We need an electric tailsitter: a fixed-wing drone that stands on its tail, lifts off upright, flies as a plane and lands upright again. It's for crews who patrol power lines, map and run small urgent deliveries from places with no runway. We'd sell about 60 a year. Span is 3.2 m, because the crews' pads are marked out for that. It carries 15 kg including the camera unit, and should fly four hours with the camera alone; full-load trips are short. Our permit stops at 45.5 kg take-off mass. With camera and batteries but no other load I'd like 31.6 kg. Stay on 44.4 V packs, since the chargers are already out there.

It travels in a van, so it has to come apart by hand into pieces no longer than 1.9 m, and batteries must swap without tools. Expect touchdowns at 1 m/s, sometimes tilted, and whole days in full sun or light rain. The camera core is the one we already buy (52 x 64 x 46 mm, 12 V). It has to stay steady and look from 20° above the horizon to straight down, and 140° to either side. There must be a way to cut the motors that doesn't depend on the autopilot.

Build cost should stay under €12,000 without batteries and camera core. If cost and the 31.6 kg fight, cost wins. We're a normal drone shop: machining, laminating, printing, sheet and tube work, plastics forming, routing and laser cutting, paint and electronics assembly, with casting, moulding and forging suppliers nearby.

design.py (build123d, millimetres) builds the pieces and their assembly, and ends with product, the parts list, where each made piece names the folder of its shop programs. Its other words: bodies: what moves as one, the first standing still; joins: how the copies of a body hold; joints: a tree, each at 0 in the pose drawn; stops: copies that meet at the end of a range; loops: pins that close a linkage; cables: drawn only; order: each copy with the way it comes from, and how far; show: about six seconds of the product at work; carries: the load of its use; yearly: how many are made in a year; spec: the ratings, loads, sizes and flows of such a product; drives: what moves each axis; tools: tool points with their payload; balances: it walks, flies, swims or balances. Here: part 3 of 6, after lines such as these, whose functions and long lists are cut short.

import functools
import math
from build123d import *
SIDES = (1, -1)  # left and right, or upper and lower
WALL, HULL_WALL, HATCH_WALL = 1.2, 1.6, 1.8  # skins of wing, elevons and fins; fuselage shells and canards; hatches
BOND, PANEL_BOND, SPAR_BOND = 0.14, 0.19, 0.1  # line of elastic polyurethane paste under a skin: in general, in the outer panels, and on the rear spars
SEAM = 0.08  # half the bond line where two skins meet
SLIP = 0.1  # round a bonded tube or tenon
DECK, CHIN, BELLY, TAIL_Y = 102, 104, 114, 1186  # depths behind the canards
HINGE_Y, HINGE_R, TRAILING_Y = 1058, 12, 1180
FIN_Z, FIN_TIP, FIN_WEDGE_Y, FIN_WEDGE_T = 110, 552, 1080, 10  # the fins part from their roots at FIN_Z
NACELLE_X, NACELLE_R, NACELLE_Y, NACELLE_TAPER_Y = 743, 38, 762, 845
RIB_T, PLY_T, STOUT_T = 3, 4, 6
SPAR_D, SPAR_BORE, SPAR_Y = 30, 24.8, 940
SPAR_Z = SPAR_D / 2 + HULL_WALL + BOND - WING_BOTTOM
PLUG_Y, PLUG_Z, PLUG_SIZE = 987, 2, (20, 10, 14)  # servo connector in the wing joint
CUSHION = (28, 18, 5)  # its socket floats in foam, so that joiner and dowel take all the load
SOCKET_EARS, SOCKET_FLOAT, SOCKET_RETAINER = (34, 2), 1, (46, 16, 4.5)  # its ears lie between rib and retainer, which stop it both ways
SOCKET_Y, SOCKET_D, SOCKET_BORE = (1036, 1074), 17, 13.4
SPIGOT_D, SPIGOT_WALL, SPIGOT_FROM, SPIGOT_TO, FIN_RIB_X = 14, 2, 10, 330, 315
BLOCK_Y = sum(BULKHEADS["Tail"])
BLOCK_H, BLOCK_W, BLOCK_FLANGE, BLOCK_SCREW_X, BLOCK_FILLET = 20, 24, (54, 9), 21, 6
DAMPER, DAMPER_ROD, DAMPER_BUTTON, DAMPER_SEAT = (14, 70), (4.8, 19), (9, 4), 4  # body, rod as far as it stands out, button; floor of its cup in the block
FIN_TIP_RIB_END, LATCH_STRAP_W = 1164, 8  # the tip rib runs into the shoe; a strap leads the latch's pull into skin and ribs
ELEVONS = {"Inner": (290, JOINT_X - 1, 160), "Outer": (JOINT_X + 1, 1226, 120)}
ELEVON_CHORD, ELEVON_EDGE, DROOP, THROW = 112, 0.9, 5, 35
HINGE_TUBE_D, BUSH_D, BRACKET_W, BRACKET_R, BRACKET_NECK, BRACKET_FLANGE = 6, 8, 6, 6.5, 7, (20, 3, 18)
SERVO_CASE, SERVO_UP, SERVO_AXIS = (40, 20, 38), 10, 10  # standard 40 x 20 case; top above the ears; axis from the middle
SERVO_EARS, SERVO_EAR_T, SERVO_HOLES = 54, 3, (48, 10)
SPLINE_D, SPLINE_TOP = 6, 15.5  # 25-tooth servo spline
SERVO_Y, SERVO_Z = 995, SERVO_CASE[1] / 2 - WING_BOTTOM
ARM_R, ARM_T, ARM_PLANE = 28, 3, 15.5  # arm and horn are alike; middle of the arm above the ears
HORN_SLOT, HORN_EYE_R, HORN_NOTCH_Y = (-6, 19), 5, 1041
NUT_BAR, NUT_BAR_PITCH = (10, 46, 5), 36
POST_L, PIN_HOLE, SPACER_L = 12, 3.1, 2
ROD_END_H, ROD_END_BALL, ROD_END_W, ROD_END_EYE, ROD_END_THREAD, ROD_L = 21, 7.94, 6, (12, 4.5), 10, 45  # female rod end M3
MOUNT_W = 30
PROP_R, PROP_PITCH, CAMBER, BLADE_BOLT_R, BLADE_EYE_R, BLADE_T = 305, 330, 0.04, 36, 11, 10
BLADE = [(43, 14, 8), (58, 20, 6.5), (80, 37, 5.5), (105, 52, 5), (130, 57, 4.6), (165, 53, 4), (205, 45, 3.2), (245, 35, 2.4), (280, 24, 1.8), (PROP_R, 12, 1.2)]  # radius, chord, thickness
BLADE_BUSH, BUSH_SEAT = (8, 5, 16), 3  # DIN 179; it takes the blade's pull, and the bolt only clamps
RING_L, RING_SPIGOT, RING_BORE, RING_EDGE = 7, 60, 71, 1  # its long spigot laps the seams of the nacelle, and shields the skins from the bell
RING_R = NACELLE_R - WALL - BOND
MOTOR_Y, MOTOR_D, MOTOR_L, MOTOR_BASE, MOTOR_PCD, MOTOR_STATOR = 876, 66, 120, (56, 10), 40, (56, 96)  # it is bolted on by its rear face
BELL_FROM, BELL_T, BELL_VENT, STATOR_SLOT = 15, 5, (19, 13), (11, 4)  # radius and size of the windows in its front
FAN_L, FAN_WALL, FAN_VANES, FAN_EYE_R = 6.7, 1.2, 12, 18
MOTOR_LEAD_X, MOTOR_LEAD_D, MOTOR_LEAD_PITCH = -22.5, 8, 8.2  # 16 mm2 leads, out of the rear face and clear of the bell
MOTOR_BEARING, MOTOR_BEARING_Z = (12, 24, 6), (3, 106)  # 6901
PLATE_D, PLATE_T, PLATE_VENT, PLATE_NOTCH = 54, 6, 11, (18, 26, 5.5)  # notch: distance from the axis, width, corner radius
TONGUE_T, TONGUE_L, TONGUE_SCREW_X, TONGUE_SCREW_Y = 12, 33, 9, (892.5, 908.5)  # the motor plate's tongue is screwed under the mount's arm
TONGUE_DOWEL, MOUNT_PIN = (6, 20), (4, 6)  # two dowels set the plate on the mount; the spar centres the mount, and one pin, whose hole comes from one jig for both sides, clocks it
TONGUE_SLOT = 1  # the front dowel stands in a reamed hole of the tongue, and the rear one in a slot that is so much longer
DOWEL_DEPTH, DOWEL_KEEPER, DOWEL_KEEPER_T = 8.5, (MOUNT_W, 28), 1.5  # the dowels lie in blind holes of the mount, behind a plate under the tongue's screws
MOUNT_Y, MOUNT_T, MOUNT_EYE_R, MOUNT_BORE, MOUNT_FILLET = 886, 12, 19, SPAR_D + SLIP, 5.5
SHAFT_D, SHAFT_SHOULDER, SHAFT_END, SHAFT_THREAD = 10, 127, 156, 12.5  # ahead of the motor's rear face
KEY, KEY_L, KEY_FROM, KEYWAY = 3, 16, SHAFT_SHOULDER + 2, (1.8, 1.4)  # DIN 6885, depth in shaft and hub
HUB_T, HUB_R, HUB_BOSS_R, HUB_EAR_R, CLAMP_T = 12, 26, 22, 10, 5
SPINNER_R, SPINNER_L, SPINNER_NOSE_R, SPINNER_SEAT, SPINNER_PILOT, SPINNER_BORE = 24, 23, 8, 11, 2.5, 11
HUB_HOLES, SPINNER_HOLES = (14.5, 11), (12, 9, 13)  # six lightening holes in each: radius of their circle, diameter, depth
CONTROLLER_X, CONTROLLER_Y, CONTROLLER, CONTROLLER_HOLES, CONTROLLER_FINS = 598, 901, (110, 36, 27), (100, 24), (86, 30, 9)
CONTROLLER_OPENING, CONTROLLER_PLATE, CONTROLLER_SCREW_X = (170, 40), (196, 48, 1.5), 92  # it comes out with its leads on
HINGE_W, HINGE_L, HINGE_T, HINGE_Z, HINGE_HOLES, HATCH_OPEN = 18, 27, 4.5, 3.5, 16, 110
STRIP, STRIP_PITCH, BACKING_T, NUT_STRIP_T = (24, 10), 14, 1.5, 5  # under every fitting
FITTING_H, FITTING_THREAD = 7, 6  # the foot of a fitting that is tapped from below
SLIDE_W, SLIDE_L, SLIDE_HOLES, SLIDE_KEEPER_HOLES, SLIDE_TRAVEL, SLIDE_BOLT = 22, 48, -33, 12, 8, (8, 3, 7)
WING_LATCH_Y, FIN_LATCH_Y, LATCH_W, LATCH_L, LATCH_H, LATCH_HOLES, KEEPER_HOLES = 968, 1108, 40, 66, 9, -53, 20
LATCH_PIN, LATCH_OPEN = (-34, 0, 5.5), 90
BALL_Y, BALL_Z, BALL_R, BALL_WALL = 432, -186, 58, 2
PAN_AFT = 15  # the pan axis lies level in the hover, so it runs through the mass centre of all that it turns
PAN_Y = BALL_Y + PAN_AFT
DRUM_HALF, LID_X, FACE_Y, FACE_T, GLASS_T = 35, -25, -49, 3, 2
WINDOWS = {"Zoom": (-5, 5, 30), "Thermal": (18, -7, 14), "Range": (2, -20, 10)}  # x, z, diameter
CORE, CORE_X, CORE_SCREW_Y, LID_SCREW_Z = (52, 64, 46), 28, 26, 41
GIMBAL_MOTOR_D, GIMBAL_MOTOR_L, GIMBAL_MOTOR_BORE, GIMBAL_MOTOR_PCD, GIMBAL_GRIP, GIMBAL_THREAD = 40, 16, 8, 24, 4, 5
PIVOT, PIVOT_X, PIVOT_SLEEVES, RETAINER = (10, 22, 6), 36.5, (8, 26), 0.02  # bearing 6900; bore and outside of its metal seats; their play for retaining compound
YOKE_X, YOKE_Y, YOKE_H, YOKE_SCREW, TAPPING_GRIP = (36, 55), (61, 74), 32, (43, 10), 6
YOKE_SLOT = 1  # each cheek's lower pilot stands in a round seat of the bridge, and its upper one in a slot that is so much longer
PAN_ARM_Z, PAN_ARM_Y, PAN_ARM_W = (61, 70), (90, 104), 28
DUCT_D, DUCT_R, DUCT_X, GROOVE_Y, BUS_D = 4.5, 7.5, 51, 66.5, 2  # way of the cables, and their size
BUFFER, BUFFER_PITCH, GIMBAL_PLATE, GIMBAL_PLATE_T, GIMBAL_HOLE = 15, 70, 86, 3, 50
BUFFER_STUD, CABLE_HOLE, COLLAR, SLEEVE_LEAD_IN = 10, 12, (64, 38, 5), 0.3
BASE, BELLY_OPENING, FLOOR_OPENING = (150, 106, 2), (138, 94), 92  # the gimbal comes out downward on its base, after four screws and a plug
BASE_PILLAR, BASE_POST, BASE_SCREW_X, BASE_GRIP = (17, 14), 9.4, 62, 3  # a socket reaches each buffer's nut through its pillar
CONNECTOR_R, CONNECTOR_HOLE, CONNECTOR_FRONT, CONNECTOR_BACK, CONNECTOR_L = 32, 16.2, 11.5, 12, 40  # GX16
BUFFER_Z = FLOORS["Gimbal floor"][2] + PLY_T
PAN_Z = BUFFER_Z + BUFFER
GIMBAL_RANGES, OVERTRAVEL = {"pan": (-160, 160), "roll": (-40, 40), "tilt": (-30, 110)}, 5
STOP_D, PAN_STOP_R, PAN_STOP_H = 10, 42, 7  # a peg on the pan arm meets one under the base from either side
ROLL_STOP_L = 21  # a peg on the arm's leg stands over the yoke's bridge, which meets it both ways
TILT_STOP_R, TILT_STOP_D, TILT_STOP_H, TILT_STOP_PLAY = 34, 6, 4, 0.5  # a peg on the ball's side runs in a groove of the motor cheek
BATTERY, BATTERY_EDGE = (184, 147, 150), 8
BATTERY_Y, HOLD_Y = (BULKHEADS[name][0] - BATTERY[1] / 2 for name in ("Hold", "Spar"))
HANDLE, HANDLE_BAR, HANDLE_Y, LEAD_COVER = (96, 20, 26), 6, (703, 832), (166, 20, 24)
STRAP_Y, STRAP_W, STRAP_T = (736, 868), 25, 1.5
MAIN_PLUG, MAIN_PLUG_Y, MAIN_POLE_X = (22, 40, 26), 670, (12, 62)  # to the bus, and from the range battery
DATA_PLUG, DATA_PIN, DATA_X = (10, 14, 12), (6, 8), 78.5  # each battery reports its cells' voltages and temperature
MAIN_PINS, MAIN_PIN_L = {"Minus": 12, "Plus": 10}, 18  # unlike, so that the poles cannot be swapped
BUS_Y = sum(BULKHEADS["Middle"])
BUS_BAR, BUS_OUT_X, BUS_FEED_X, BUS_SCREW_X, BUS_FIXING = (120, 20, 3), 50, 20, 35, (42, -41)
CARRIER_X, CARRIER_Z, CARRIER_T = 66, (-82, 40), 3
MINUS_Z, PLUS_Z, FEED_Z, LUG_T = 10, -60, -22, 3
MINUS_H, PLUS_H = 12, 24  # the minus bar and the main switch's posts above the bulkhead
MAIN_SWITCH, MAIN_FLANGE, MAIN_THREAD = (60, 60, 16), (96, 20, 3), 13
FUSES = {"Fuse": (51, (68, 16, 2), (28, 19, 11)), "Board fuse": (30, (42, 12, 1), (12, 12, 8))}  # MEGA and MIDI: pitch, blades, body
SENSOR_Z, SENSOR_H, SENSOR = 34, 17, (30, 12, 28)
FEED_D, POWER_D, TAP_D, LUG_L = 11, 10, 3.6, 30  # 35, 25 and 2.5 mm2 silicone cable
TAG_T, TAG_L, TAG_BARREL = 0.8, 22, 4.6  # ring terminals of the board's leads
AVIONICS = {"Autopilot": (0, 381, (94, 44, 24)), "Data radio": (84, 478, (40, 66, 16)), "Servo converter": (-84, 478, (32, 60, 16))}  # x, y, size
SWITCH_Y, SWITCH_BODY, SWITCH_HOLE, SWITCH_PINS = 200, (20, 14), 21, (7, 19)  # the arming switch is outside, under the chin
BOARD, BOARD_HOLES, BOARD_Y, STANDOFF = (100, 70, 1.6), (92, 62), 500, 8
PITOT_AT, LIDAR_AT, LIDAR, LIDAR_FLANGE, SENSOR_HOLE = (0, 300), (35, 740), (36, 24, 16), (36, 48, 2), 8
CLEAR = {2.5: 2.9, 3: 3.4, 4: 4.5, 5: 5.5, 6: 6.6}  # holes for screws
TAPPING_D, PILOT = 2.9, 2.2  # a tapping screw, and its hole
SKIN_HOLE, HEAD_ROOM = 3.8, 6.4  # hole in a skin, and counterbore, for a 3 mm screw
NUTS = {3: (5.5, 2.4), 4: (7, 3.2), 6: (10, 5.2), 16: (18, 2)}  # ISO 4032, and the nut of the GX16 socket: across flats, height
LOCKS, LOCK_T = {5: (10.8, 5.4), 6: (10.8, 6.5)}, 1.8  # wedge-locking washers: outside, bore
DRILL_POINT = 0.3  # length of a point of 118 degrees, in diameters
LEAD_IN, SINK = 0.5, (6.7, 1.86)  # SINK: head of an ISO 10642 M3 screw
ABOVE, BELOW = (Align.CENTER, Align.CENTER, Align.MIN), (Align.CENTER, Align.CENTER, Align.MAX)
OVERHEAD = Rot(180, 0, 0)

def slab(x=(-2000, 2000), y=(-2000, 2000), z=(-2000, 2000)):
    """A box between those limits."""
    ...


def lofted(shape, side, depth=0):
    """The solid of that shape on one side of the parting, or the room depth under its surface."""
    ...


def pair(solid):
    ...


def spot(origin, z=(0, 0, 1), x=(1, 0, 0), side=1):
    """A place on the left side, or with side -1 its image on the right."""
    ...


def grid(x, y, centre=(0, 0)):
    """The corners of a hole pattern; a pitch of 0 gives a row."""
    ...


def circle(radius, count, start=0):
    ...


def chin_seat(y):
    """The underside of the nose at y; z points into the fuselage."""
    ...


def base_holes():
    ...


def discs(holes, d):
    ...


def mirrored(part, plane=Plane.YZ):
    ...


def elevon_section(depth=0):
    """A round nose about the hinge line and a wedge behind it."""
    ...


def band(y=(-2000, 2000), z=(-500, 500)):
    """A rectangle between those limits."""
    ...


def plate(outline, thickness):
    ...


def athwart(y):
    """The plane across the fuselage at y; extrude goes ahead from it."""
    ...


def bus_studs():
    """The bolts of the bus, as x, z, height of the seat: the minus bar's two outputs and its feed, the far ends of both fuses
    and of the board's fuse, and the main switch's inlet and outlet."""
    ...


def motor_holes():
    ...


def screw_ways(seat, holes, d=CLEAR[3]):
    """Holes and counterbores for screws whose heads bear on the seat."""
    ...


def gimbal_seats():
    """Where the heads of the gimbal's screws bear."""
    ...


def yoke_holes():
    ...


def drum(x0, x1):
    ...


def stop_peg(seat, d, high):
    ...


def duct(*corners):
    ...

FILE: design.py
def cheek(side):
    x0, x1 = (side * x for x in YOKE_X)
    ends = grid(0, 2 * YOKE_SCREW[1], (side * YOKE_SCREW[0], 0))
    with BuildPart() as blank:
        add(slab((x0, x1), (0, YOKE_Y[0]), (-YOKE_H / 2, YOKE_H / 2)))
        fillet(blank.edges().filter_by(Axis.Y), 2)
        add(drum(x0, x1))
        extrude(Plane.XZ.offset(-YOKE_Y[0]) * discs(ends, HEAD_ROOM - 2 * SLIP), amount=-2)  # pilots
        extrude(Plane.XZ.offset(-YOKE_Y[0] - 2) * discs(ends, PILOT), amount=14, mode=Mode.SUBTRACT)
    return blank.part


def make_motor_cheek():
    up, down = GIMBAL_RANGES["tilt"]
    with BuildPart() as part:
        add(cheek(1))
        extrude(Plane.YZ.offset(DRUM_HALF) * discs([(0, 0)], GIMBAL_MOTOR_D + 1.5), amount=GIMBAL_MOTOR_L, mode=Mode.SUBTRACT)
        extrude(Plane.XZ * discs([(DUCT_X - 3, 0)], DUCT_D), amount=-100, mode=Mode.SUBTRACT)
        add(screw_ways(gimbal_seats()["tilt stator"], motor_holes()), mode=Mode.SUBTRACT)
        with BuildSketch(Plane.YZ.offset(YOKE_X[0])):
            with BuildLine():
                way = CenterArc((0, 0), TILT_STOP_R, 90 + up - OVERTRAVEL, down - up + 2 * OVERTRAVEL)
            SlotArc(way, TILT_STOP_D + 2 * TILT_STOP_PLAY)
        extrude(amount=TILT_STOP_H, mode=Mode.SUBTRACT)  # its ends stop the tilt
    return part.part


def make_bearing_cheek():
    with BuildPart() as part:
        add(cheek(-1))
        extrude(Plane.YZ * discs([(0, 0)], PIVOT_SLEEVES[1] + 2 * SLIP), amount=-PIVOT_X - PIVOT[2], mode=Mode.SUBTRACT)
        chamfer(part.edges().filter_by(GeomType.CIRCLE).filter_by(lambda e: abs(e.radius - PIVOT_SLEEVES[1] / 2) < 2 * SLIP).sort_by(Axis.X)[-1], 0.4)
        extrude(Plane.YZ * discs([(0, 0)], PIVOT[1] - 4), amount=-PIVOT_X - PIVOT[2] - 1, mode=Mode.SUBTRACT)
        add(duct((-PIVOT_X, 0, 0), (-DUCT_X, 0, 0), (-DUCT_X, YOKE_Y[1], 0)), mode=Mode.SUBTRACT)
    return part.part


def make_yoke_bridge():
    seats, edge = gimbal_seats(), DUCT_X + DUCT_D / 2
    with BuildPart() as bridge:
        with BuildSketch(Plane.XZ.offset(-YOKE_Y[0])):
            RectangleRounded(2 * YOKE_X[1], YOKE_H, 2)
            Circle(GIMBAL_MOTOR_D / 2)
        extrude(amount=YOKE_Y[0] - YOKE_Y[1])
        add(slab((-edge, edge), (YOKE_Y[0] + 3, YOKE_Y[1]), (-DUCT_D / 2, DUCT_D / 2)), mode=Mode.SUBTRACT)  # cable groove
        add(pair(slab((edge - 2 * DUCT_R, edge), YOKE_Y, (-DUCT_D / 2, DUCT_D / 2))), mode=Mode.SUBTRACT)
        with BuildSketch(Plane.XZ.offset(-YOKE_Y[0])):
            add(discs(yoke_holes(), HEAD_ROOM))
            with Locations(*grid(2 * YOKE_SCREW[0], 0, (0, YOKE_SCREW[1]))):
                SlotCenterToCenter(YOKE_SLOT, HEAD_ROOM, rotation=90)
        extrude(amount=-2.2, mode=Mode.SUBTRACT)  # seats of the cheeks' pilots
        add(screw_ways(seats["yoke"], yoke_holes()), mode=Mode.SUBTRACT)
        add(screw_ways(seats["roll rotor"], motor_holes()), mode=Mode.SUBTRACT)
    return bridge.part


def make_pan_arm():
    (z0, z1), (y0, y1), seats = PAN_ARM_Z, PAN_ARM_Y, gimbal_seats()
    top, run = PAN_Z - GIMBAL_MOTOR_L - BALL_Z, y0 + DUCT_R
    roll_stop = (YOKE_H + STOP_D) / 2 / math.cos(math.radians(GIMBAL_RANGES["roll"][1] + OVERTRAVEL))
    with BuildPart() as arm:
        with BuildSketch(Plane.YZ) as elbow:
            Polygon((y0, 0), (y1, 0), (y1, z1), (PAN_AFT, z1), (PAN_AFT, z0), (y0, z0), align=None)
            fillet(elbow.vertices().sort_by_distance((y1, z1))[0], 14)
            fillet(elbow.vertices().sort_by_distance((y0, z0))[0], 5)
        extrude(amount=PAN_ARM_W / 2, both=True)
        extrude(Plane.XZ.offset(-y0) * discs([(0, 0)], GIMBAL_MOTOR_D), amount=y0 - y1)
        extrude(Plane.XY.offset(z0) * discs([(0, PAN_AFT)], GIMBAL_MOTOR_D - 4), amount=top - z0)
        add(duct((0, y0 - 1, 0), (0, run, 0), (0, run, (z0 + z1) / 2), (0, PAN_AFT, (z0 + z1) / 2), (0, PAN_AFT, top + 1)), mode=Mode.SUBTRACT)
        add(screw_ways(seats["roll stator"], motor_holes()), mode=Mode.SUBTRACT)
        add(screw_ways(seats["pan rotor"], motor_holes()), mode=Mode.SUBTRACT)
        add(stop_peg(Pos(0, PAN_AFT + PAN_STOP_R, z1), STOP_D, PAN_STOP_H))
        add(stop_peg(spot((0, y0, roll_stop), (0, -1, 0)), STOP_D, ROLL_STOP_L))
    return arm.part


def make_gimbal_plate():
    with BuildSketch() as outline:
        RectangleRounded(GIMBAL_PLATE, GIMBAL_PLATE, (GIMBAL_PLATE - BUFFER_PITCH) / 2)
        Circle(CABLE_HOLE / 2, mode=Mode.SUBTRACT)
        add(discs(motor_holes(), CLEAR[3]), mode=Mode.SUBTRACT)
        add(discs(grid(BUFFER_PITCH, BUFFER_PITCH), CLEAR[4]), mode=Mode.SUBTRACT)
        add(discs(circle(CONNECTOR_R, 4), CONNECTOR_HOLE), mode=Mode.SUBTRACT)
    return plate(outline.sketch, GIMBAL_PLATE_T)


def make_gimbal_base():
    """It closes the belly's opening; its pillars carry the buffers, and its posts are screwed up against the gimbal floor."""
    width, length, wall = BASE
    pillars, under_floor = grid(BUFFER_PITCH, BUFFER_PITCH, (0, PAN_Y)), BUFFER_Z - PLY_T
    with BuildPart() as base:
        with BuildSketch(Plane.XY.offset(under_floor)):
            with Locations((0, PAN_Y)):
                RectangleRounded(width, length, 16)
                Circle(GIMBAL_HOLE / 2, mode=Mode.SUBTRACT)
        extrude(amount=-50)
        add(lofted("hull", -1, -SLIP), mode=Mode.SUBTRACT)
        extrude(Plane.XY.offset(BUFFER_Z) * discs(pillars, BASE_PILLAR[0]), amount=-50)
        extrude(Plane.XY.offset(under_floor) * discs(base_holes(), BASE_POST), amount=-50)
        add(lofted("hull", -1, -SLIP - wall), mode=Mode.INTERSECT)
        extrude(Plane.XY.offset(under_floor) * discs(pillars, BASE_PILLAR[1]), amount=-50, mode=Mode.SUBTRACT)
        extrude(Plane.XY.offset(under_floor) * discs(pillars, CLEAR[4]), amount=PLY_T, mode=Mode.SUBTRACT)
        add(screw_ways(Pos(0, 0, under_floor - BASE_GRIP) * OVERHEAD, [(x, -y) for x, y in base_holes()]), mode=Mode.SUBTRACT)
        add(stop_peg(Pos(0, PAN_Y - PAN_STOP_R, -CHIN - wall / 2) * OVERHEAD, STOP_D, PAN_STOP_H + wall / 2))
    return base.part


def make_gimbal_collar():
    """It closes the base round the pan arm, and gives when the gimbal sways."""
    with BuildSketch() as outline:
        Circle(COLLAR[0] / 2)
        Circle(COLLAR[1] / 2, mode=Mode.SUBTRACT)
    return plate(outline.sketch, COLLAR[2])


def make_inner_pivot_sleeve():
    """The seat of the 6900 bearing's inner ring; it comes on over the end at z = length."""
    bore, seat, length = PIVOT_SLEEVES[0] / 2, (PIVOT[0] - RETAINER) / 2, PIVOT[2]
    return turned((bore, 0), (seat, 0), (seat, length - SLEEVE_LEAD_IN), (seat - SLEEVE_LEAD_IN, length), (bore, length))


def make_outer_pivot_sleeve():
    """The seat of the 6900 bearing's outer ring, which goes in at z = length."""
    seat, outside, length = (PIVOT[1] + RETAINER) / 2, PIVOT_SLEEVES[1] / 2, PIVOT[2]
    return turned((seat, 0), (outside, 0), (outside, length), (seat + SLEEVE_LEAD_IN, length), (seat, length - SLEEVE_LEAD_IN))


# ---- Metal fittings

@functools.cache
def make_horn():
    """It fills the elevon's nose and stands out below."""
    (front, rear), foot = HORN_SLOT, -HINGE_R / 2
    lean = math.radians(32)  # of the back edge where it meets the eye
    with BuildSketch() as outline:
        Polygon((front, foot), (-HORN_EYE_R, -ARM_R), (HORN_EYE_R * math.cos(lean), -ARM_R - HORN_EYE_R * math.sin(lean)), (rear, foot), align=None)
        add(discs([(0, -ARM_R)], 2 * HORN_EYE_R))
        add(elevon_section(WALL + BOND) & band((-50, 45)))
        Circle(HINGE_TUBE_D / 2 + SLIP, mode=Mode.SUBTRACT)
        add(discs([(0, -ARM_R)], PIN_HOLE), mode=Mode.SUBTRACT)
    return plate(outline.sketch, ARM_T)


def strip(size, thickness, holes, d):
    with BuildSketch() as outline:
        RectangleRounded(*size, 2)
        add(discs(holes, d), mode=Mode.SUBTRACT)
    return plate(outline.sketch, thickness)


@functools.cache
def make_nut_bar():
    return strip(NUT_BAR[:2], NUT_BAR[2], grid(0, NUT_BAR_PITCH), 3)


@functools.cache
def make_nut_strip():
    return strip(STRIP, NUT_STRIP_T, grid(STRIP_PITCH, 0), 3)


def make_latch_strap():
    """From rib to rib under the fin's skin, about the latch's screws; x points to the root."""
    holes = FIN_Z - LATCH_HOLES
    with BuildSketch() as outline:
        add(band((holes - FIN_RIB_X + RIB_T / 2 + SLIP, holes - FIN_Z - SEAM - PLY_T - SLIP), (-LATCH_STRAP_W / 2, LATCH_STRAP_W / 2)))
        add(discs(grid(STRIP_PITCH, 0), 3), mode=Mode.SUBTRACT)
    return plate(outline.sketch, NUT_STRIP_T)


def make_backing_strip():
    return strip(STRIP, BACKING_T, grid(STRIP_PITCH, 0), CLEAR[3])


def make_controller_plate():
    with BuildSketch() as outline:
        RectangleRounded(*CONTROLLER_PLATE[:2], 5)
        RectangleRounded(CONTROLLER_FINS[0] + 1, CONTROLLER_FINS[1] + 1, 1, mode=Mode.SUBTRACT)
        add(discs(grid(*CONTROLLER_HOLES) + grid(2 * CONTROLLER_SCREW_X, NUT_BAR_PITCH), CLEAR[3]), mode=Mode.SUBTRACT)
    return plate(outline.sketch, CONTROLLER_PLATE[2])


def make_joint_cushion():
    with BuildSketch() as outline:
        Rectangle(CUSHION[0] + SLIP, CUSHION[1] + SLIP)
        Rectangle(*PLUG_SIZE[:2], mode=Mode.SUBTRACT)
    return plate(outline.sketch, CUSHION[2])


def make_bus_bar():
    with BuildSketch() as outline:
        RectangleRounded(*BUS_BAR[:2], 3)
        add(discs(grid(2 * BUS_OUT_X, 0) + [(BUS_FEED_X, 0)], CLEAR[6]), mode=Mode.SUBTRACT)
        add(discs(grid(2 * BUS_SCREW_X, 0), CLEAR[3]), mode=Mode.SUBTRACT)
    return plate(outline.sketch, BUS_BAR[2])


def make_socket_block():
    """Carries the fins' socket tubes; y = 0 bears on the tail bulkhead."""
    (width, flange), bores = BLOCK_FLANGE, [(0, y - BLOCK_Y) for y in SOCKET_Y]
    with BuildPart() as block:
        with BuildSketch() as outline:
            add(band((-width / 2, width / 2), (0, flange)))
            add(band((-BLOCK_W / 2, BLOCK_W / 2), (0, bores[1][1])))
            add(discs(bores[1:], BLOCK_W))
            fillet([v for v in outline.vertices() if abs(v.X) == BLOCK_W / 2 and v.Y == flange], BLOCK_FILLET)
            add(discs(bores, SOCKET_D + SLIP), mode=Mode.SUBTRACT)
        extrude(amount=BLOCK_H / 2, both=True)
        extrude(Plane.XZ * discs(grid(2 * BLOCK_SCREW_X, 0), 5), amount=-flange, mode=Mode.SUBTRACT)  # tapped M5
    return block.part


def turned(*profile):
    """A half section, as radius against z, turned about z."""
    with BuildPart() as blank:
        with BuildSketch(Plane.XZ):
            Polygon(*profile, align=None)
        revolve(axis=Axis.Z)
    return blank.part


def make_nacelle_ring():
    """A sleeve with a lip, bonded into the nacelle's mouth; z = 0 is the edge of the skins."""
    bore = RING_BORE / 2
    return turned((bore, -RING_SPIGOT), (RING_R - LEAD_IN, -RING_SPIGOT), (RING_R, LEAD_IN - RING_SPIGOT), (RING_R, 0), (NACELLE_R, 0),
                  (NACELLE_R, RING_L - RING_EDGE), (NACELLE_R - RING_EDGE, RING_L), (bore, RING_L))


def motor_plate_outline():
    """A disc, notched for the motor's leads and its cooling air."""
    near, width, radius = PLATE_NOTCH
    with BuildSketch() as outline:
        Circle(PLATE_D / 2)
        with Locations(*grid(2 * near + width, 0)):
            RectangleRounded(width, width, radius, mode=Mode.SUBTRACT)
    return outline.sketch


def plate_vents():
    return grid(0, MOTOR_PCD - 2)


def tongue_holes():
    return [(side * TONGUE_SCREW_X, y) for y in TONGUE_SCREW_Y for side in SIDES]


def tongue_dowels():
    return [(0, y) for y in TONGUE_SCREW_Y]


@functools.cache
def make_dowel_keeper():
    return strip(DOWEL_KEEPER, DOWEL_KEEPER_T, grid(2 * TONGUE_SCREW_X, TONGUE_SCREW_Y[1] - TONGUE_SCREW_Y[0]), CLEAR[5])


@functools.cache
def make_motor_plate():
    """The motor bears on z = 0; the tongue points aft, and the cooling air passes beside it."""
    with BuildPart() as part:
        extrude(motor_plate_outline(), amount=-PLATE_T)
        with PolarLocations(MOTOR_PCD / 2, 4, 45):
            Hole(CLEAR[5] / 2)
        with Locations(*plate_vents()):
            Hole(PLATE_VENT / 2)
        with Locations((0, 0, -PLATE_T)):
            Box(MOUNT_W, TONGUE_T, TONGUE_L, align=BELOW)
        front, rear = ((x, MOTOR_Y - y) for x, y in tongue_dowels())
        with BuildSketch(Plane.XZ):
            add(discs([(x, MOTOR_Y - y) for x, y in tongue_holes()], CLEAR[5]))
            add(discs([front], TONGUE_DOWEL[0]))
            with Locations(rear):
                SlotCenterToCenter(TONGUE_SLOT, TONGUE_DOWEL[0], rotation=90)
        extrude(amount=TONGUE_T, both=True, mode=Mode.SUBTRACT)
    return part.part


def motor_mount_outline():
    """About the spar: an eye, and an arm that reaches ahead."""
    under = TONGUE_T / 2 - SPAR_Z
    with BuildSketch() as outline:
        Circle(MOUNT_EYE_R)
        add(band((MOUNT_Y - SPAR_Y, 0), (under, under + MOUNT_T)))
        fillet([v for v in outline.vertices() if -MOUNT_EYE_R - 1 < v.X < 0], MOUNT_FILLET)
    return outline.sketch


@functools.cache
def make_motor_mount():
    """Pinned and bonded on the spar, which so takes the motor's thrust, weight and moments."""
    with BuildPart() as mount:
        extrude(motor_mount_outline(), amount=MOUNT_W / 2, both=True)
        Hole(MOUNT_BORE / 2)
        extrude(Plane.XZ * discs([(y - SPAR_Y, x) for x, y in tongue_holes()], 5), amount=-MOUNT_EYE_R, mode=Mode.SUBTRACT)  # tapped M5
        extrude(Plane.XZ.offset(SPAR_Z - TONGUE_T / 2) * discs([(y - SPAR_Y, x) for x, y in tongue_dowels()], TONGUE_DOWEL[0]), amount=-DOWEL_DEPTH, mode=Mode.SUBTRACT)
        extrude(Plane.XZ * discs([(0, 0)], MOUNT_PIN[0]), amount=-MOUNT_EYE_R, mode=Mode.SUBTRACT)
    return mount.part


def hub_outline():
    """A disc with an ear for each blade."""
    lean = math.acos((HUB_R - HUB_EAR_R) / BLADE_BOLT_R)
    half = [(x + r * math.cos(lean), r * math.sin(lean)) for x, r in ((BLADE_BOLT_R, HUB_EAR_R), (0, HUB_R))]
    upper = half + [(-x, y) for x, y in half[::-1]]
    with BuildSketch() as outline:
        Polygon(*upper, *[(-x, -y) for x, y in upper], align=None)
        Circle(HUB_R)
        add(discs(grid(2 * BLADE_BOLT_R, 0), 2 * HUB_EAR_R))
    return outline.sketch


def lightening_holes(radius):
    return circle(radius, 6, 30)


@functools.cache
def make_hub():
    with BuildPart() as hub:
        extrude(hub_outline(), amount=HUB_T)
        Cylinder(HUB_BOSS_R, HUB_T + BLADE_T, align=ABOVE)
        Hole(SHAFT_D / 2)
        with Locations(*grid(2 * BLADE_BOLT_R, 0)):
            Hole(5 / 2)  # tapped M5
        extrude(Plane.XY.offset(HUB_T) * discs(grid(2 * BLADE_BOLT_R, 0), BLADE_BUSH[0]), amount=-BUSH_SEAT, mode=Mode.SUBTRACT)
        with Locations(*lightening_holes(HUB_HOLES[0])):
            Hole(HUB_HOLES[1] / 2)
        add(slab((0, SHAFT_D / 2 + KEYWAY[1]), (-KEY / 2, KEY / 2)), mode=Mode.SUBTRACT)
    return hub.part


def make_clamp_plate():
    with BuildSketch() as outline:
        add(hub_outline())
        Circle(SHAFT_D / 2 + SLIP, mode=Mode.SUBTRACT)
        add(discs(grid(2 * BLADE_BOLT_R, 0), BLADE_BUSH[0] + SLIP), mode=Mode.SUBTRACT)
    return plate(outline.sketch, CLAMP_T)


def make_spinner():
    pilot, (radius, d, depth) = SHAFT_D / 2 + SLIP / 2, SPINNER_HOLES
    with BuildPart() as spinner:
        with BuildSketch(Plane.XZ):
            with BuildLine():
                TangentArc((SPINNER_R, 0), (SPINNER_NOSE_R, SPINNER_L), tangent=(0, 1))
                Polyline((SPINNER_NOSE_R, SPINNER_L), (SPINNER_BORE / 2, SPINNER_L), (SPINNER_BORE / 2, SPINNER_SEAT), (CLEAR[6] / 2, SPINNER_SEAT),
                         (CLEAR[6] / 2, SPINNER_PILOT), (pilot, SPINNER_PILOT), (pilot, 0), (SPINNER_R, 0))
            make_face()
        revolve(axis=Axis.Z)
        extrude(discs(lightening_holes(radius), d), amount=depth, mode=Mode.SUBTRACT)
        with Locations(*[(x, y, depth) for x, y in lightening_holes(radius)]):
            Cone(d / 2, 0, DRILL_POINT * d, align=(Align.CENTER, Align.CENTER, Align.MIN), mode=Mode.SUBTRACT)
    return spinner.part


def make_power_board():
    with BuildPart() as board:
        with BuildSketch():
            Rectangle(*BOARD[:2])
            add(discs(grid(*BOARD_HOLES), 3.2), mode=Mode.SUBTRACT)
        extrude(amount=BOARD[2])
    return board.part


# ---- Bought parts

def keyed(blank, top, flats, depth):
    """A screw with its hexagon socket."""
    with BuildPart() as screw:
        add(blank)
        with BuildSketch(Plane.XY.offset(top)):
            RegularPolygon(flats / 2, 6, major_radius=False)
        extrude(amount=-depth, mode=Mode.SUBTRACT)
    return screw.part


@functools.cache
def button_screw(d, length):
    head, high, flats = {3: (5.7, 1.65, 2), 4: (7.6, 2.2, 2.5), 5: (9.5, 2.75, 3), 6: (10.5, 3.3, 4)}[d]  # ISO 7380
    with BuildPart() as blank:
        with BuildSketch(Plane.XZ):
            with BuildLine():
                Polyline((0.4 * d, high), (0, high), (0, -length), (d / 2, -length), (d / 2, 0), (head / 2, 0), (head / 2, 0.15 * high))
                RadiusArc((head / 2, 0.15 * high), (0.4 * d, high), -0.6 * head)
            make_face()
        revolve(axis=Axis.Z)
    return keyed(blank.part, high, flats, 0.6 * high)


@functools.cache
def cap_screw(d, length):
    head, flats = {3: (5.5, 2.5), 5: (8.5, 4), 6: (10, 5)}[d]  # ISO 4762
    return keyed(turned((0, -length), (d / 2, -length), (d / 2, 0), (head / 2, 0), (head / 2, 0.9 * d), (0.45 * head, d), (0, d)), d, flats, 0.55 * d)


@functools.cache
def countersunk_screw(length):
    return keyed(turned((0, -length), (1.5, -length), (1.5, -SINK[1]), (SINK[0] / 2, 0), (0, 0)), 0, 2, 1.1)  # ISO 10642 M3


@functools.cache
def tapping_screw(length=13):
    with BuildPart() as screw:
        add(turned((0, -length), (0.3, -length), (TAPPING_D / 2, 2.3 - length), (TAPPING_D / 2, 0), (2.75, 0), (2.75, 1.4), (1.8, 2.4), (0, 2.4)))
        with Locations(Pos(0, 0, 2.4), Pos(0, 0, 2.4) * Rot(0, 0, 90)):
            Box(2.8, 0.6, 2.4, mode=Mode.SUBTRACT)
    return screw.part


@functools.cache
def nut(d, height=None):
    with BuildPart() as blank:
        with BuildSketch():
            RegularPolygon(NUTS[d][0] / 2, 6, major_radius=False)
            Circle(d / 2, mode=Mode.SUBTRACT)
        extrude(amount=height or NUTS[d][1])
    return blank.part


@functools.cache
def sleeve(d, bore, length):
    """A washer, bush, ring or pin that stands on z = 0."""
    return turned((bore / 2, 0), (d / 2, 0), (d / 2, length), (bore / 2, length))


def lock_washer(d):
    return sleeve(*LOCKS[d], LOCK_T)


def make_fuse_stud():
    with BuildPart() as bolt:
        with BuildSketch():
            RegularPolygon(NUTS[6][0] / 2, 6, major_radius=False)
        extrude(amount=4)
        Cylinder(6 / 2, 30, align=BELOW)  # ISO 4017 M6 x 30
    return bolt.part


def make_tongue_dowel():
    """A light press in its reamed holes; it is tapped M4 at z = 0, by which it is drawn."""
    radius, length = (TONGUE_DOWEL[0] + 0.01) / 2, TONGUE_DOWEL[1]
    return turned((2, 0), (radius, 0), (radius, length - 1.2), (radius - 0.3, length), (0, length), (0, 10), (2, 10))


def make_damper_body():
    (d, length), bore = DAMPER, DAMPER_ROD[0] / 2 + 0.03
    deep = length - 2 * DAMPER_ROD[1]
    return turned((0, 0), (d / 2 - LEAD_IN, 0), (d / 2, LEAD_IN), (d / 2, length), (bore, length), (bore, deep), (0, deep))


def make_damper_rod():
    (d, out), (button, high) = DAMPER_ROD, DAMPER_BUTTON
    inner, end = DAMPER[1] - out, DAMPER[1] + out
    return turned((0, inner), (d / 2, inner), (d / 2, end - high), (button / 2, end - high), (button / 2, end), (0, end))


def casing(size, radius=3, holes=(), at=(0, 0, 0)):
    """A box with rounded upright edges that stands on z = 0, tapped M3 from below."""
    with BuildPart() as box:
        with BuildSketch(Plane(at)):
            RectangleRounded(*size[:2], radius)
        extrude(amount=size[2])
        chamfer(box.edges().group_by(Axis.Z)[-1], min(radius / 3, 1))
        if holes:
            extrude(discs(holes, 3), amount=FITTING_THREAD, mode=Mode.SUBTRACT)
    return box.part


def lead_ends():
    return [(MOTOR_LEAD_X, k * MOTOR_LEAD_PITCH) for k in (-1, 0, 1)]


@functools.cache
def make_motor_base():
    """z = 0 is the rear face, which is bolted to the plate; the shaft points to +z."""
    (d, length), seat, end = MOTOR_BASE, MOTOR_BEARING[1] / 2, MOTOR_BEARING_Z[1] + MOTOR_BEARING[2]
    with BuildPart() as base:
        add(turned((seat, 0), (d / 2, 0), (d / 2, length), (seat + 2, length), (seat + 2, end), (seat, end)))
        extrude(discs(circle(MOTOR_PCD / 2, 4, 45), 5), amount=length, mode=Mode.SUBTRACT)
        extrude(discs([*plate_vents(), (MOTOR_PCD / 2, 0)], PLATE_VENT), amount=length, mode=Mode.SUBTRACT)
    return base.part


@functools.cache
def make_motor_winding():
    with BuildPart() as stator:
        with BuildSketch(Plane.XY.offset(BELL_FROM + 2)):
            Circle(MOTOR_STATOR[0] / 2)
            Circle(MOTOR_BEARING[1] / 2 + 2, mode=Mode.SUBTRACT)
            with PolarLocations(MOTOR_STATOR[0] / 2, 12):
                Rectangle(2 * STATOR_SLOT[0], STATOR_SLOT[1], mode=Mode.SUBTRACT)
        extrude(amount=MOTOR_STATOR[1])
    return stator.part


@functools.cache
def make_motor_rotor():
    bell, magnets, shaft, end = MOTOR_D / 2, MOTOR_STATOR[0] / 2 + 0.5, MOTOR_BEARING[0] / 2 - 0.02, SHAFT_D / 2 - 0.01
    rear, front, wall = MOTOR_BEARING_Z[0] - SLIP, MOTOR_BEARING_Z[1] + MOTOR_BEARING[2] + SLIP, MOTOR_L - BELL_T
    with BuildPart() as rotor:
        add(turned((0, 1), (shaft + 1.5, 1), (shaft + 1.5, rear), (shaft, rear), (shaft, front), (shaft + 1.5, front), (shaft + 1.5, wall), (magnets, wall), (magnets, BELL_FROM),
                   (bell, BELL_FROM), (bell, MOTOR_L - 2), (bell - 2, MOTOR_L), (shaft + 2, MOTOR_L), (shaft + 2, SHAFT_SHOULDER), (end, SHAFT_SHOULDER),
                   (end, SHAFT_END - LEAD_IN), (end - LEAD_IN, SHAFT_END), (3, SHAFT_END), (3, SHAFT_END - SHAFT_THREAD), (0, SHAFT_END - SHAFT_THREAD)))
        extrude(Plane.XY.offset(wall) * discs(circle(BELL_VENT[0], 6), BELL_VENT[1]), amount=BELL_T, mode=Mode.SUBTRACT)
        add(slab((SHAFT_D / 2 - KEYWAY[0], SHAFT_D), (0.01 - KEY / 2, KEY / 2 - 0.01), (KEY_FROM, KEY_FROM + KEY_L)), mode=Mode.SUBTRACT)
    return rotor.part


@functools.cache
def make_motor_fan():
    """Radial vanes under a disc, on the bell's front at z = 0."""
    seat, rim = MOTOR_BEARING[0] / 2 + 2, MOTOR_D / 2
    with BuildPart() as fan:
        add(turned((seat, 0), (seat + FAN_WALL, 0), (seat + FAN_WALL, FAN_L - FAN_WALL), (rim, FAN_L - FAN_WALL), (rim, FAN_L), (seat, FAN_L)))
        with PolarLocations(FAN_EYE_R, FAN_VANES, 15):
            Box(rim - 1 - FAN_EYE_R, FAN_WALL, FAN_L, align=(Align.MIN, Align.CENTER, Align.MIN))
    return fan.part


def make_blade_bush():
    """A light press in the hub."""
    outside, bore, length = BLADE_BUSH[0] / 2 + 0.01, BLADE_BUSH[1] / 2 + 0.01, BLADE_BUSH[2]
    return turned((bore, 0), (outside - 0.3, 0), (outside, 0.3), (outside, length - 0.3), (outside - 0.3, length), (bore, length))


def make_key():
    with BuildPart() as key:
        Box(KEY, KEY, KEY_L, align=(Align.MIN, Align.CENTER, Align.MIN))
    return key.part


@functools.cache
def make_left_blade():
    """It points along x and turns about +z; z = 0 is the middle of its root."""
    def section(radius, chord, thick):
        share = min(1, (radius - BLADE[0][0]) / (BLADE[2][0] - BLADE[0][0]))  # twist and camber run out at the root
        twist, arch = math.degrees(math.atan(PROP_PITCH / (2 * math.pi * radius))) * share, 1.8 * CAMBER * chord * share
        nose, tail = 0.4 * chord, -0.6 * chord
        sides = [[(radius, nose, 0), (radius, nose, 0.4 * arch + way * 0.75 * thick), (radius, 0.3 * tail, arch + way * 0.6 * thick), (radius, tail, way * 0.2)] for way in SIDES]
        return Wire([Edge.make_bezier(*sides[0]), Edge.make_line(sides[0][3], sides[1][3]), Edge.make_bezier(*sides[1][::-1])]).rotate(Axis.X, twist)

    with BuildPart() as blade:
        add(Solid.make_loft([section(*row) for row in BLADE]))
        add(slab((0, BLADE_BOLT_R + BLADE_EYE_R + 1), z=(BLADE_T / 2, 50)), mode=Mode.SUBTRACT)
        with Locations((BLADE_BOLT_R, 0, 0)):
            Cylinder(BLADE_EYE_R, BLADE_T)
            Hole((BLADE_BUSH[0] + SLIP) / 2)
    return blade.part


def make_right_blade():
    return mirrored(make_left_blade(), Plane.XZ)

@functools.cache
def make_controller():
    """It stands on its plate at z = 0, with the fins in the propeller's wash; its leads plug into its ends."""
    length, width, high = CONTROLLER_FINS
    with BuildPart() as controller:
        add(casing(CONTROLLER, 4, grid(*CONTROLLER_HOLES)))
        with GridLocations((length - 2) / 12, 0, 13, 1):
            Box(1.6, width, high, align=BELOW)
    return controller.part


@functools.cache
def make_servo_case():
    """The output's axis is z; z = 0 is the underside of the ears."""
    length, width, high = SERVO_CASE
    with BuildPart() as case:
        add(casing(SERVO_CASE, 2, at=(SERVO_AXIS, 0, SERVO_UP - high)))
        with BuildSketch(Plane((SERVO_AXIS, 0, 0))):
            RectangleRounded(SERVO_EARS, width - 2, 2)
            add(discs(grid(*SERVO_HOLES), CLEAR[3]), mode=Mode.SUBTRACT)
        extrude(amount=SERVO_EAR_T)
        with Locations((0, 0, SERVO_UP)):
            Cylinder(7, 1.5, align=ABOVE)
        Cylinder(SPLINE_D / 2 + 0.03, 20, align=ABOVE, mode=Mode.SUBTRACT)
    return case.part


@functools.cache
def make_servo_output():
    """The splined shaft with the arm that comes with it, which points along x."""
    with BuildPart() as output:
        Cylinder(SPLINE_D / 2, SPLINE_TOP, align=ABOVE)
        with BuildSketch(Plane.XY.offset(ARM_PLANE)):
            Circle(6)
            Polygon((0, -6), (ARM_R, -4), (ARM_R, 4), (0, 6), align=None)
            add(discs([(ARM_R, 0)], 8))
            add(discs([(ARM_R, 0)], PIN_HOLE), mode=Mode.SUBTRACT)
        extrude(amount=ARM_T / 2, both=True)
        with Locations((0, 0, SERVO_UP + 1.7)):
            Cylinder(4.5, ARM_PLANE - SERVO_UP - 1.7, align=ABOVE)
    return output.part


@functools.cache
def make_rod_end():
    """The ball's bore runs along y, the shank along -z."""
    eye, width = ROD_END_EYE
    with BuildPart() as body:
        Cylinder(eye / 2, width, rotation=(90, 0, 0))
        fillet(body.edges().filter_by(GeomType.CIRCLE), 0.15 * width)
        with Locations((0, 0, -ROD_END_H)):
            Cylinder(6.5 / 2, ROD_END_H - eye / 2 + 1, align=ABOVE)
        with BuildSketch(Plane.XY.offset(-ROD_END_H)):
            RegularPolygon(7 / 2, 6, major_radius=False)
        extrude(amount=3)
        with Locations((0, 0, -ROD_END_H)):
            Cylinder(3 / 2, ROD_END_THREAD, align=ABOVE, mode=Mode.SUBTRACT)
        Sphere(ROD_END_BALL / 2 + 0.03, mode=Mode.SUBTRACT)
    return body.part


@functools.cache
def make_rod_end_ball():
    with BuildPart() as ball:
        Sphere(ROD_END_BALL / 2)
        Box(ROD_END_BALL, ROD_END_W, ROD_END_BALL, mode=Mode.INTERSECT)
        with Locations(Location((0, 0, 0), (90, 0, 0))):
            Cylinder(3 / 2, ROD_END_W, mode=Mode.SUBTRACT)
    return ball.part


def make_pushrod():
    return turned((0, 0), (1.5, 0), (1.5, -ROD_L), (0, -ROD_L))


@functools.cache
def hinge_leaf(way):
    """Leaf -1 lies on the fuselage, 1 on the hatch; the pin is the x axis. Their shoulders meet when the hatch is open."""
    knuckle = HINGE_W / 4
    with BuildPart() as leaf:
        with BuildSketch(Plane.XY.offset(-HINGE_Z)):
            with Locations((0, way * (HINGE_L + HINGE_Z + 0.2) / 2)):
                RectangleRounded(HINGE_W, HINGE_L - HINGE_Z - 0.2, 2)
        extrude(amount=HINGE_T)
        with BuildSketch(Plane.YZ):
            inner, outer, lean = HINGE_Z + 0.2, HINGE_Z + 1.2, math.tan(math.radians(90 - HATCH_OPEN / 2))
            Polygon(*[(way * y, z) for y, z in ((inner, 0), (outer + 0.8, 0), (outer, outer * lean), (inner, inner * lean))][::way], align=None)
        extrude(amount=HINGE_W / 2, both=True)
        spans = [(-knuckle + SLIP, knuckle - SLIP)] if way > 0 else [(side * knuckle, side * HINGE_W / 2) for side in SIDES]
        for x0, x1 in spans:
            extrude(Plane.YZ.offset(x0) * discs([(0, 0)], 2 * HINGE_Z - 0.4), amount=x1 - x0)
            add(slab((x0, x1), (way * 1, way * 2 * HINGE_Z), (0.2 - HINGE_Z, HINGE_T - HINGE_Z)))
        extrude(Plane.YZ * discs([(0, 0)], 3.1 if way > 0 else 3), amount=HINGE_W / 2, both=True, mode=Mode.SUBTRACT if way > 0 else Mode.ADD)
        with Locations(*[(0, y, HINGE_T - HINGE_Z) for _, y in grid(0, STRIP_PITCH, (0, way * HINGE_HOLES))]):
            CounterSinkHole(CLEAR[3] / 2, SINK[0] / 2, counter_sink_angle=90)
    return leaf.part


def make_fixed_hinge_leaf():
    return hinge_leaf(-1)


def make_moving_hinge_leaf():
    return hinge_leaf(1)


@functools.cache
def make_slide_housing():
    """y = 0 is the hatch's rear edge; the bolt shoots toward +y."""
    width, floor, _ = SLIDE_BOLT
    with BuildPart() as housing:
        add(casing((SLIDE_W, SLIDE_L, FITTING_H), 5, grid(0, STRIP_PITCH, (0, SLIDE_HOLES)), (0, -SLIDE_L / 2 - 4, 0)))
        add(slab((-width / 2 - SLIP, width / 2 + SLIP), (-14 - SLIDE_TRAVEL, 0), (floor - SLIP, 20)), mode=Mode.SUBTRACT)
        add(slab((-width / 2 - SLIP, width / 2 + SLIP), (-14 - SLIDE_TRAVEL, -8), (floor / 2 - SLIP, 20)), mode=Mode.SUBTRACT)
    return housing.part


def make_slide_bolt():
    width, floor, top = SLIDE_BOLT
    with BuildPart() as bolt:
        add(casing((SLIDE_W - 2, 36, 3.5), 4, at=(0, -24, FITTING_H + SLIP)))
        add(slab((-width / 2, width / 2), (-14, SLIDE_TRAVEL + 2), (floor, top)))
        chamfer(bolt.edges().filter_by(Axis.X).group_by(Axis.Y)[-1].sort_by(Axis.Z)[-1], 1)
        add(slab((-width / 2, width / 2), (-14, -8), (floor / 2, FITTING_H + 1)))
    return bolt.part


@functools.cache
def make_slide_keeper():
    width, floor, top = SLIDE_BOLT
    with BuildPart() as keeper:
        add(casing((STRIP[0], 16, LATCH_H), 4))
        add(slab((-width / 2 - 0.3, width / 2 + 0.3), (-10, -1.5), (floor - 0.5, top + SLIP)), mode=Mode.SUBTRACT)
        with Locations(*[(x, y, LATCH_H) for x, y in grid(STRIP_PITCH, 0)]):
            CounterSinkHole(CLEAR[3] / 2, SINK[0] / 2, counter_sink_angle=90)
    return keeper.part


@functools.cache
def make_latch_base():
    """x = 0 is the joint that the latch draws shut."""
    x, _, z = LATCH_PIN
    with BuildPart() as base:
        add(casing((x + LATCH_L - z, LATCH_W, LATCH_H), 4, at=((x - z - LATCH_L) / 2, 0, 0)))
        add(slab((x - 2 * z, x), (-LATCH_W / 4, LATCH_W / 4), (0, LATCH_H)))
        extrude(Plane.XZ * discs([(x, z)], 2 * (LATCH_H - z)), amount=LATCH_W / 4, both=True)
        extrude(Plane.XZ * discs([(x, z)], 3), amount=LATCH_W / 2, both=True)
        with Locations(*[(x, y, LATCH_H) for x, y in grid(STRIP_PITCH, 0, (LATCH_HOLES, 0))]):
            CounterSinkHole(CLEAR[3] / 2, SINK[0] / 2, counter_sink_angle=90)
    return base.part


@functools.cache
def make_latch_lever():
    """Shut: its hook lies in the keeper."""
    x, _, z = LATCH_PIN
    with BuildPart() as lever:
        with BuildSketch(Plane.XZ):
            add(discs([(x, z)], 2 * (z - 1)))
            Polygon((x, 1), (-2, 1), (-2, LATCH_H), (x + z, 2 * z), (x, 2 * z), align=None)
            add(discs([(x, z)], 3.1), mode=Mode.SUBTRACT)
        extrude(amount=LATCH_W / 2, both=True)
        add(slab((-LATCH_L, x + z), (-LATCH_W / 4 - SLIP, LATCH_W / 4 + SLIP)), mode=Mode.SUBTRACT)
        add(slab((-4, KEEPER_HOLES + 1), (-9, 9), (FITTING_H + 0.2, LATCH_H)))
        add(slab((KEEPER_HOLES - 2.9, KEEPER_HOLES + 1), (-9, 9), (FITTING_H - 3, LATCH_H)))
    return lever.part


@functools.cache
def make_latch_keeper():
    with BuildPart() as keeper:
        add(casing((STRIP[0], 18, FITTING_H), 3))
        add(slab((-3, 2), z=(FITTING_H - 3.2, 20)), mode=Mode.SUBTRACT)
        with Locations(*[(x, y, FITTING_H) for x, y in grid(STRIP_PITCH, 0)]):
            CounterSinkHole(CLEAR[3] / 2, SINK[0] / 2, counter_sink_angle=90)
    return keeper.part


@functools.cache
def joint_connector(pins):
    """Half of the servo connector; z = 0 is its mating face. Pointed pins find their countersunk holes."""
    with BuildPart() as half:
        Box(*PLUG_SIZE, align=BELOW)
        if not pins:
            with Locations((0, 0, -STOUT_T - SLIP)):
                Box(SOCKET_EARS[0], PLUG_SIZE[1], SOCKET_EARS[1], align=BELOW)
        with Locations((-5, 0), (0, 0), (6, 0)):
            if pins:
                add(turned((0, 0), (1, 0), (1, 5), (0.4, 6), (0, 6)))
            else:
                CounterSinkHole(2.1 / 2, 3.6 / 2, 7, 60)
    return half.part


@functools.cache
def make_gimbal_stator():
    """z = 0 is its mounting face."""
    bore = GIMBAL_MOTOR_BORE / 2 + 2
    with BuildPart() as stator:
        add(turned((bore, 0), (GIMBAL_MOTOR_D / 2, 0), (GIMBAL_MOTOR_D / 2, 6), (17, 6), (17, 9.6), (bore + 1.5, 9.6), (bore + 1.5, 9.95), (bore, 9.95)))
        extrude(discs(motor_holes(), 3), amount=GIMBAL_THREAD, mode=Mode.SUBTRACT)
    return stator.part


@functools.cache
def make_gimbal_rotor():
    bore, shaft, bell = GIMBAL_MOTOR_BORE / 2, GIMBAL_MOTOR_BORE / 2 + 1.97, GIMBAL_MOTOR_D / 2
    with BuildPart() as rotor:
        add(turned((bore, 0.5), (shaft, 0.5), (shaft, 10), (17.5, 10), (17.5, 6.5), (bell, 6.5), (bell, GIMBAL_MOTOR_L), (bore, GIMBAL_MOTOR_L)))
        extrude(Plane.XY.offset(GIMBAL_MOTOR_L) * discs(motor_holes(), 3), amount=-GIMBAL_THREAD, mode=Mode.SUBTRACT)
    return rotor.part


def make_camera_core():
    """Zoom camera, thermal camera, rangefinder, inertial sensor and gimbal controller in one block, about the middle of the ball."""
    width, length, high = CORE
    with BuildPart() as core:
        add(slab((CORE_X - width, CORE_X), (-length / 2, length / 2), (-high / 2, high / 2)))
        fillet(core.edges().filter_by(Axis.X), 4)
        for x, z, d in WINDOWS.values():
            extrude(Plane.XZ * discs([(x, z)], d - 2), amount=-FACE_Y - FACE_T - 4)
        extrude(Plane.YZ.offset(CORE_X) * discs(grid(2 * CORE_SCREW_Y, 0), 3), amount=-FITTING_THREAD, mode=Mode.SUBTRACT)
    return core.part


def make_buffer():
    with BuildPart() as buffer:
        Cylinder(BUFFER / 2, BUFFER, align=ABOVE)
        with Locations((0, 0, BUFFER / 2)):
            Cylinder(4 / 2, BUFFER + 2 * BUFFER_STUD)
    return buffer.part


def make_cable_bush():
    """Its flange lies on z = 0."""
    bore, outside = GIMBAL_MOTOR_BORE / 2, (CABLE_HOLE - SLIP) / 2
    return turned((bore, -GIMBAL_PLATE_T - 0.2), (outside, -GIMBAL_PLATE_T - 0.2), (outside, 0), (8, 0), (8, 1), (bore + 0.7, 1), (bore, 0.3))


def make_gimbal_socket():
    """GX16; its flange bears under the plate at z = 0."""
    return turned((0, -CONNECTOR_BACK), (4.5, -CONNECTOR_BACK), (4.5, -7.5), (8, -7.5), (8, -2.5), (9.5, -2.5), (9.5, 0), (8, 0), (8, CONNECTOR_FRONT), (6.6, CONNECTOR_FRONT), (6.6, 1), (0, 1))


def make_gimbal_plug():
    """GX16, about its socket's origin."""
    end, ring = CONNECTOR_FRONT + SLIP, GIMBAL_PLATE_T + 2.2
    return turned((0, 1), (6.45, 1), (6.45, end), (8, end), (8, ring), (9.5, ring), (9.5, 15), (8.5, 15), (8.5, 29), (5.5, 32), (5.5, CONNECTOR_L), (0, CONNECTOR_L))


def pack(handle_y):
    with BuildPart() as case:
        Box(*BATTERY, align=ABOVE)
        fillet(case.edges().filter_by(Axis.Y).group_by(Axis.Z)[-1], BATTERY_EDGE)
        width, deep, high = HANDLE
        with BuildSketch(athwart(handle_y)):
            with Locations((0, BATTERY[2])):
                RectangleRounded(width, 2 * high, 14)
                RectangleRounded(width - 2 * HANDLE_BAR, 2 * (high - HANDLE_BAR), 14 - HANDLE_BAR, mode=Mode.SUBTRACT)
        extrude(amount=deep / 2, both=True)
    return case.part


def make_battery():
    with BuildPart() as battery:
        add(pack(HANDLE_Y[0] - BATTERY_Y))
        with Locations((0, MAIN_PLUG_Y - BATTERY_Y, BATTERY[2])):
            for side, d in zip(SIDES, MAIN_PINS.values()):
                with Locations(*[(side * x, 0) for x in MAIN_POLE_X]):
                    Hole(d / 2, MAIN_PIN_L + 1)
            with Locations(*grid(2 * DATA_X, 0)):
                Hole(DATA_PIN[0] / 2, DATA_PIN[1] + 1)
    return battery.part


def make_range_battery():
    """Its leads are captive, and plug into the front battery."""
    with BuildPart() as battery:
        add(pack(HANDLE_Y[1] - HOLD_Y))
        add(casing(LEAD_COVER, at=(0, LEAD_COVER[1] - BATTERY[1] / 2, BATTERY[2])))
    return battery.part


def make_data_plug():
    with BuildPart() as plug:
        add(casing(DATA_PLUG))
        Cylinder(DATA_PIN[0] / 2, DATA_PIN[1], align=BELOW)
    return plug.part


def main_plug(pole):
    with BuildPart() as plug:
        add(casing(MAIN_PLUG, 5))
        Cylinder(MAIN_PINS[pole] / 2, MAIN_PIN_L, align=BELOW)
    return plug.part


def make_battery_strap():
    """Round the battery and its floor; z = 0 is the top of the floor."""
    with BuildPart() as strap:
        for grow, mode in ((STRAP_T, Mode.ADD), (0, Mode.SUBTRACT)):
            with BuildSketch(Plane.XZ) as loop:
                add(band((-BATTERY[0] / 2 - grow, BATTERY[0] / 2 + grow), (-STOUT_T - grow, BATTERY[2] + grow)))
                fillet(loop.vertices().group_by(Axis.Y)[-1], BATTERY_EDGE + grow)
            extrude(amount=STRAP_W / 2, both=True, mode=mode)
        add(casing((36, STRAP_W + 5, 9), at=(0, 0, BATTERY[2] + STRAP_T / 2)))  # cam buckle
    return strap.part


@functools.cache
def lug(cable):
    """A crimp lug M6; its barrel points along x."""
    with BuildPart() as part:
        with BuildSketch():
            with Locations((4, 0)):
                SlotOverall(22, 14)
            Circle(CLEAR[6] / 2, mode=Mode.SUBTRACT)
        extrude(amount=LUG_T)
        extrude(Plane.YZ.offset(LUG_L) * discs([(0, cable / 2 + 1.5)], cable + 2.8), amount=10 - LUG_L)
    return part.part


def make_ring_terminal():
    """For M6; its barrel points along x."""
    with BuildPart() as terminal:
        with BuildSketch():
            Circle(6)
            add(band((0, TAG_L - 4), (-2, 2)))
            Circle(CLEAR[6] / 2, mode=Mode.SUBTRACT)
        extrude(amount=TAG_T)
        extrude(Plane.YZ.offset(TAG_L) * discs([(0, TAG_BARREL / 2 + SLIP)], TAG_BARREL), amount=-10)
    return terminal.part


def fuse(name):
    """Its blades lie along x on z = 0, with a hole at the origin."""
    pitch, blades, body = FUSES[name]
    with BuildPart() as part:
        with BuildSketch(Plane((pitch / 2, 0, 0))):
            RectangleRounded(*blades[:2], 3)
            add(discs(grid(pitch, 0), CLEAR[6]), mode=Mode.SUBTRACT)
        extrude(amount=blades[2])
        add(casing(body, 2, at=(pitch / 2, 0, -4)))
    return part.part


def switch_posts():
    return [(x, z - BUS_FIXING[1]) for x, z, _ in bus_studs()[6:]]


def make_main_switch():
    """It stands on the bus carrier at z = 0."""
    with BuildPart() as switch:
        add(casing(MAIN_SWITCH))
        add(casing(MAIN_FLANGE))
        extrude(discs(grid(2 * BUS_FIXING[0], 0), CLEAR[4]), amount=MAIN_FLANGE[2], mode=Mode.SUBTRACT)
        extrude(discs(switch_posts(), 14), amount=PLUS_H - CARRIER_T)
        extrude(Plane.XY.offset(PLUS_H - CARRIER_T) * discs(switch_posts(), 6), amount=-MAIN_THREAD, mode=Mode.SUBTRACT)
    return switch.part


def make_current_sensor():
    with BuildPart() as sensor:
        add(casing(SENSOR, 2))
        extrude(Plane.XZ * discs([(0, SENSOR[2] / 2)], FEED_D + 4), amount=SENSOR[1], both=True, mode=Mode.SUBTRACT)
    return sensor.part


def unit(name):
    """A box of the avionics; the autopilot has a row of sockets."""
    _, _, size = AVIONICS[name]
    with BuildPart() as box:
        add(casing(size, 4))
        if name != "Autopilot":
            extrude(discs(grid(0, NUT_BAR_PITCH), CLEAR[3]), amount=size[2], mode=Mode.SUBTRACT)
        else:
            with Locations((0, 0, size[2])):
                add(casing((38, 38, 12)))  # the damped inertial cube
            with Locations((0, size[1] / 2, size[2] / 2)):
                with GridLocations(14, 0, 6, 1):
                    Box(10, 2, 5, mode=Mode.SUBTRACT)
        if name == "Data radio":
            with Locations((size[0] / 2 - 8, size[1] / 2 - 10, size[2])):
                Cylinder(4, 48, align=ABOVE)  # aerial
    return box.part


def make_arming_switch():
    """Its bezel lies under the chin at z = 0, and two barbs catch behind the shell."""
    (d, high), (pitch, tips), barb = SWITCH_BODY, SWITCH_PINS, SWITCH_HOLE / 2 + 0.6
    with BuildPart() as switch:
        add(turned((0, -2), (d / 2 + 2, -2), (d / 2 + 2.5, 0), (d / 2, 0), (d / 2, high), (0, high)))
        with BuildSketch(Plane.XZ):
            Polygon((-7, -2), (-7, -3), (0, -3.5), (7, -5), (7, -2), align=None)
            Polygon((-barb, HULL_WALL + 3 * SLIP), (barb, HULL_WALL + 3 * SLIP), (d / 2 - 1, high - 4), (1 - d / 2, high - 4), align=None)
        extrude(amount=2.5, both=True)
        with Locations(*grid(pitch, 0)):
            Box(0.8, 4.8, tips, align=ABOVE)
    return switch.part


@functools.cache
def make_standoff():
    flats = NUTS[3][0]
    with BuildPart() as standoff:
        Cylinder(0.59 * flats, STANDOFF, align=ABOVE)
        chamfer(standoff.edges().filter_by(GeomType.CIRCLE), 0.08 * flats)
        with BuildSketch():
            RegularPolygon(flats / 2, 6, major_radius=False, rotation=30)
        extrude(amount=STANDOFF, mode=Mode.INTERSECT)
        Hole(3 / 2)
    return standoff.part


def make_pitot_probe():
    """It hangs under the chin from z = 0; its tube is bent to point straight ahead."""
    level = Pos(0, 0, -15) * Rot(-chin_seat(PITOT_AT[1]).orientation.X, 0, 0)
    with BuildPart() as probe:
        add(turned((0, 10), (SENSOR_HOLE / 2 - 0.4, 10), (SENSOR_HOLE / 2 - 0.4, 0), (9, 0), (9, -2), (4, -3), (4, -20), (0, -20)))
        extrude(level * Plane.XZ.location * discs([(0, 0)], 6), amount=55)
        extrude(level * Plane.XZ.offset(5).location * discs([(0, 0)], 2), amount=50, mode=Mode.SUBTRACT)
    return probe.part


def make_height_sensor():
    """It hangs under the belly; its two lenses look aft, which is down in the hover."""
    with BuildPart() as sensor:
        add(casing(LIDAR))
        add(casing(LIDAR_FLANGE))
        extrude(discs(grid(0, NUT_BAR_PITCH), CLEAR[3]), amount=LIDAR_FLANGE[2], mode=Mode.SUBTRACT)
        extrude(Plane.XZ.offset(LIDAR[1] / 2) * discs(grid(16, 0, (0, 9.5)), 9), amount=-1, mode=Mode.SUBTRACT)
    return sensor.part


# ---- Where every copy stands

UP, DOWN, AHEAD, AFT, LEFT, RIGHT = (0, 0, 1), (0, 0, -1), (0, -1, 0), (0, 1, 0), (1, 0, 0), (-1, 0, 0)
HERE = Location()
STATIONS = [(side, name) for side in SIDES for name in ELEVONS]  # the four elevons
FINS = [Rot(0, -side * 90, 0) for side in SIDES]
MOTORS = [spot((NACELLE_X, MOTOR_Y, 0), AHEAD, side=side) for side in SIDES]
BALL = Pos(0, BALL_Y, BALL_Z)
BUS = spot((0, BUS_Y, 0), AFT, RIGHT)
ARM = Vector(0, -math.sin(math.radians(DROOP)), -math.cos(math.radians(DROOP)))  # way of every servo arm and horn
SERVO_AT, HINGE_AT = Vector(0, SERVO_Y - SERVO_AXIS, SERVO_Z), Vector(0, HINGE_Y, 0)
ROD = (HINGE_AT - SERVO_AT).normalized()
HUB_FRONT = SHAFT_SHOULDER + HUB_T + BLADE_T + CLAMP_T


def both(origin, z=UP, x=LEFT):
    return [spot(origin, z, x, side) for side in SIDES]


def over(seats, holes=((0, 0),), z=0, turn=HERE):
    """A place at each hole of each seat."""
    return [seat * Pos(x, y, z) * turn for seat in seats for x, y in holes]


def ribs_at(*spans):
    return [Pos(x, 0, 0) * Plane.YZ.location for x in spans]


def webs_at(y, thick=PLY_T):
    return [spot((0, y + thick / 2, 0), (0, -side, 0), side=side) for side in SIDES]
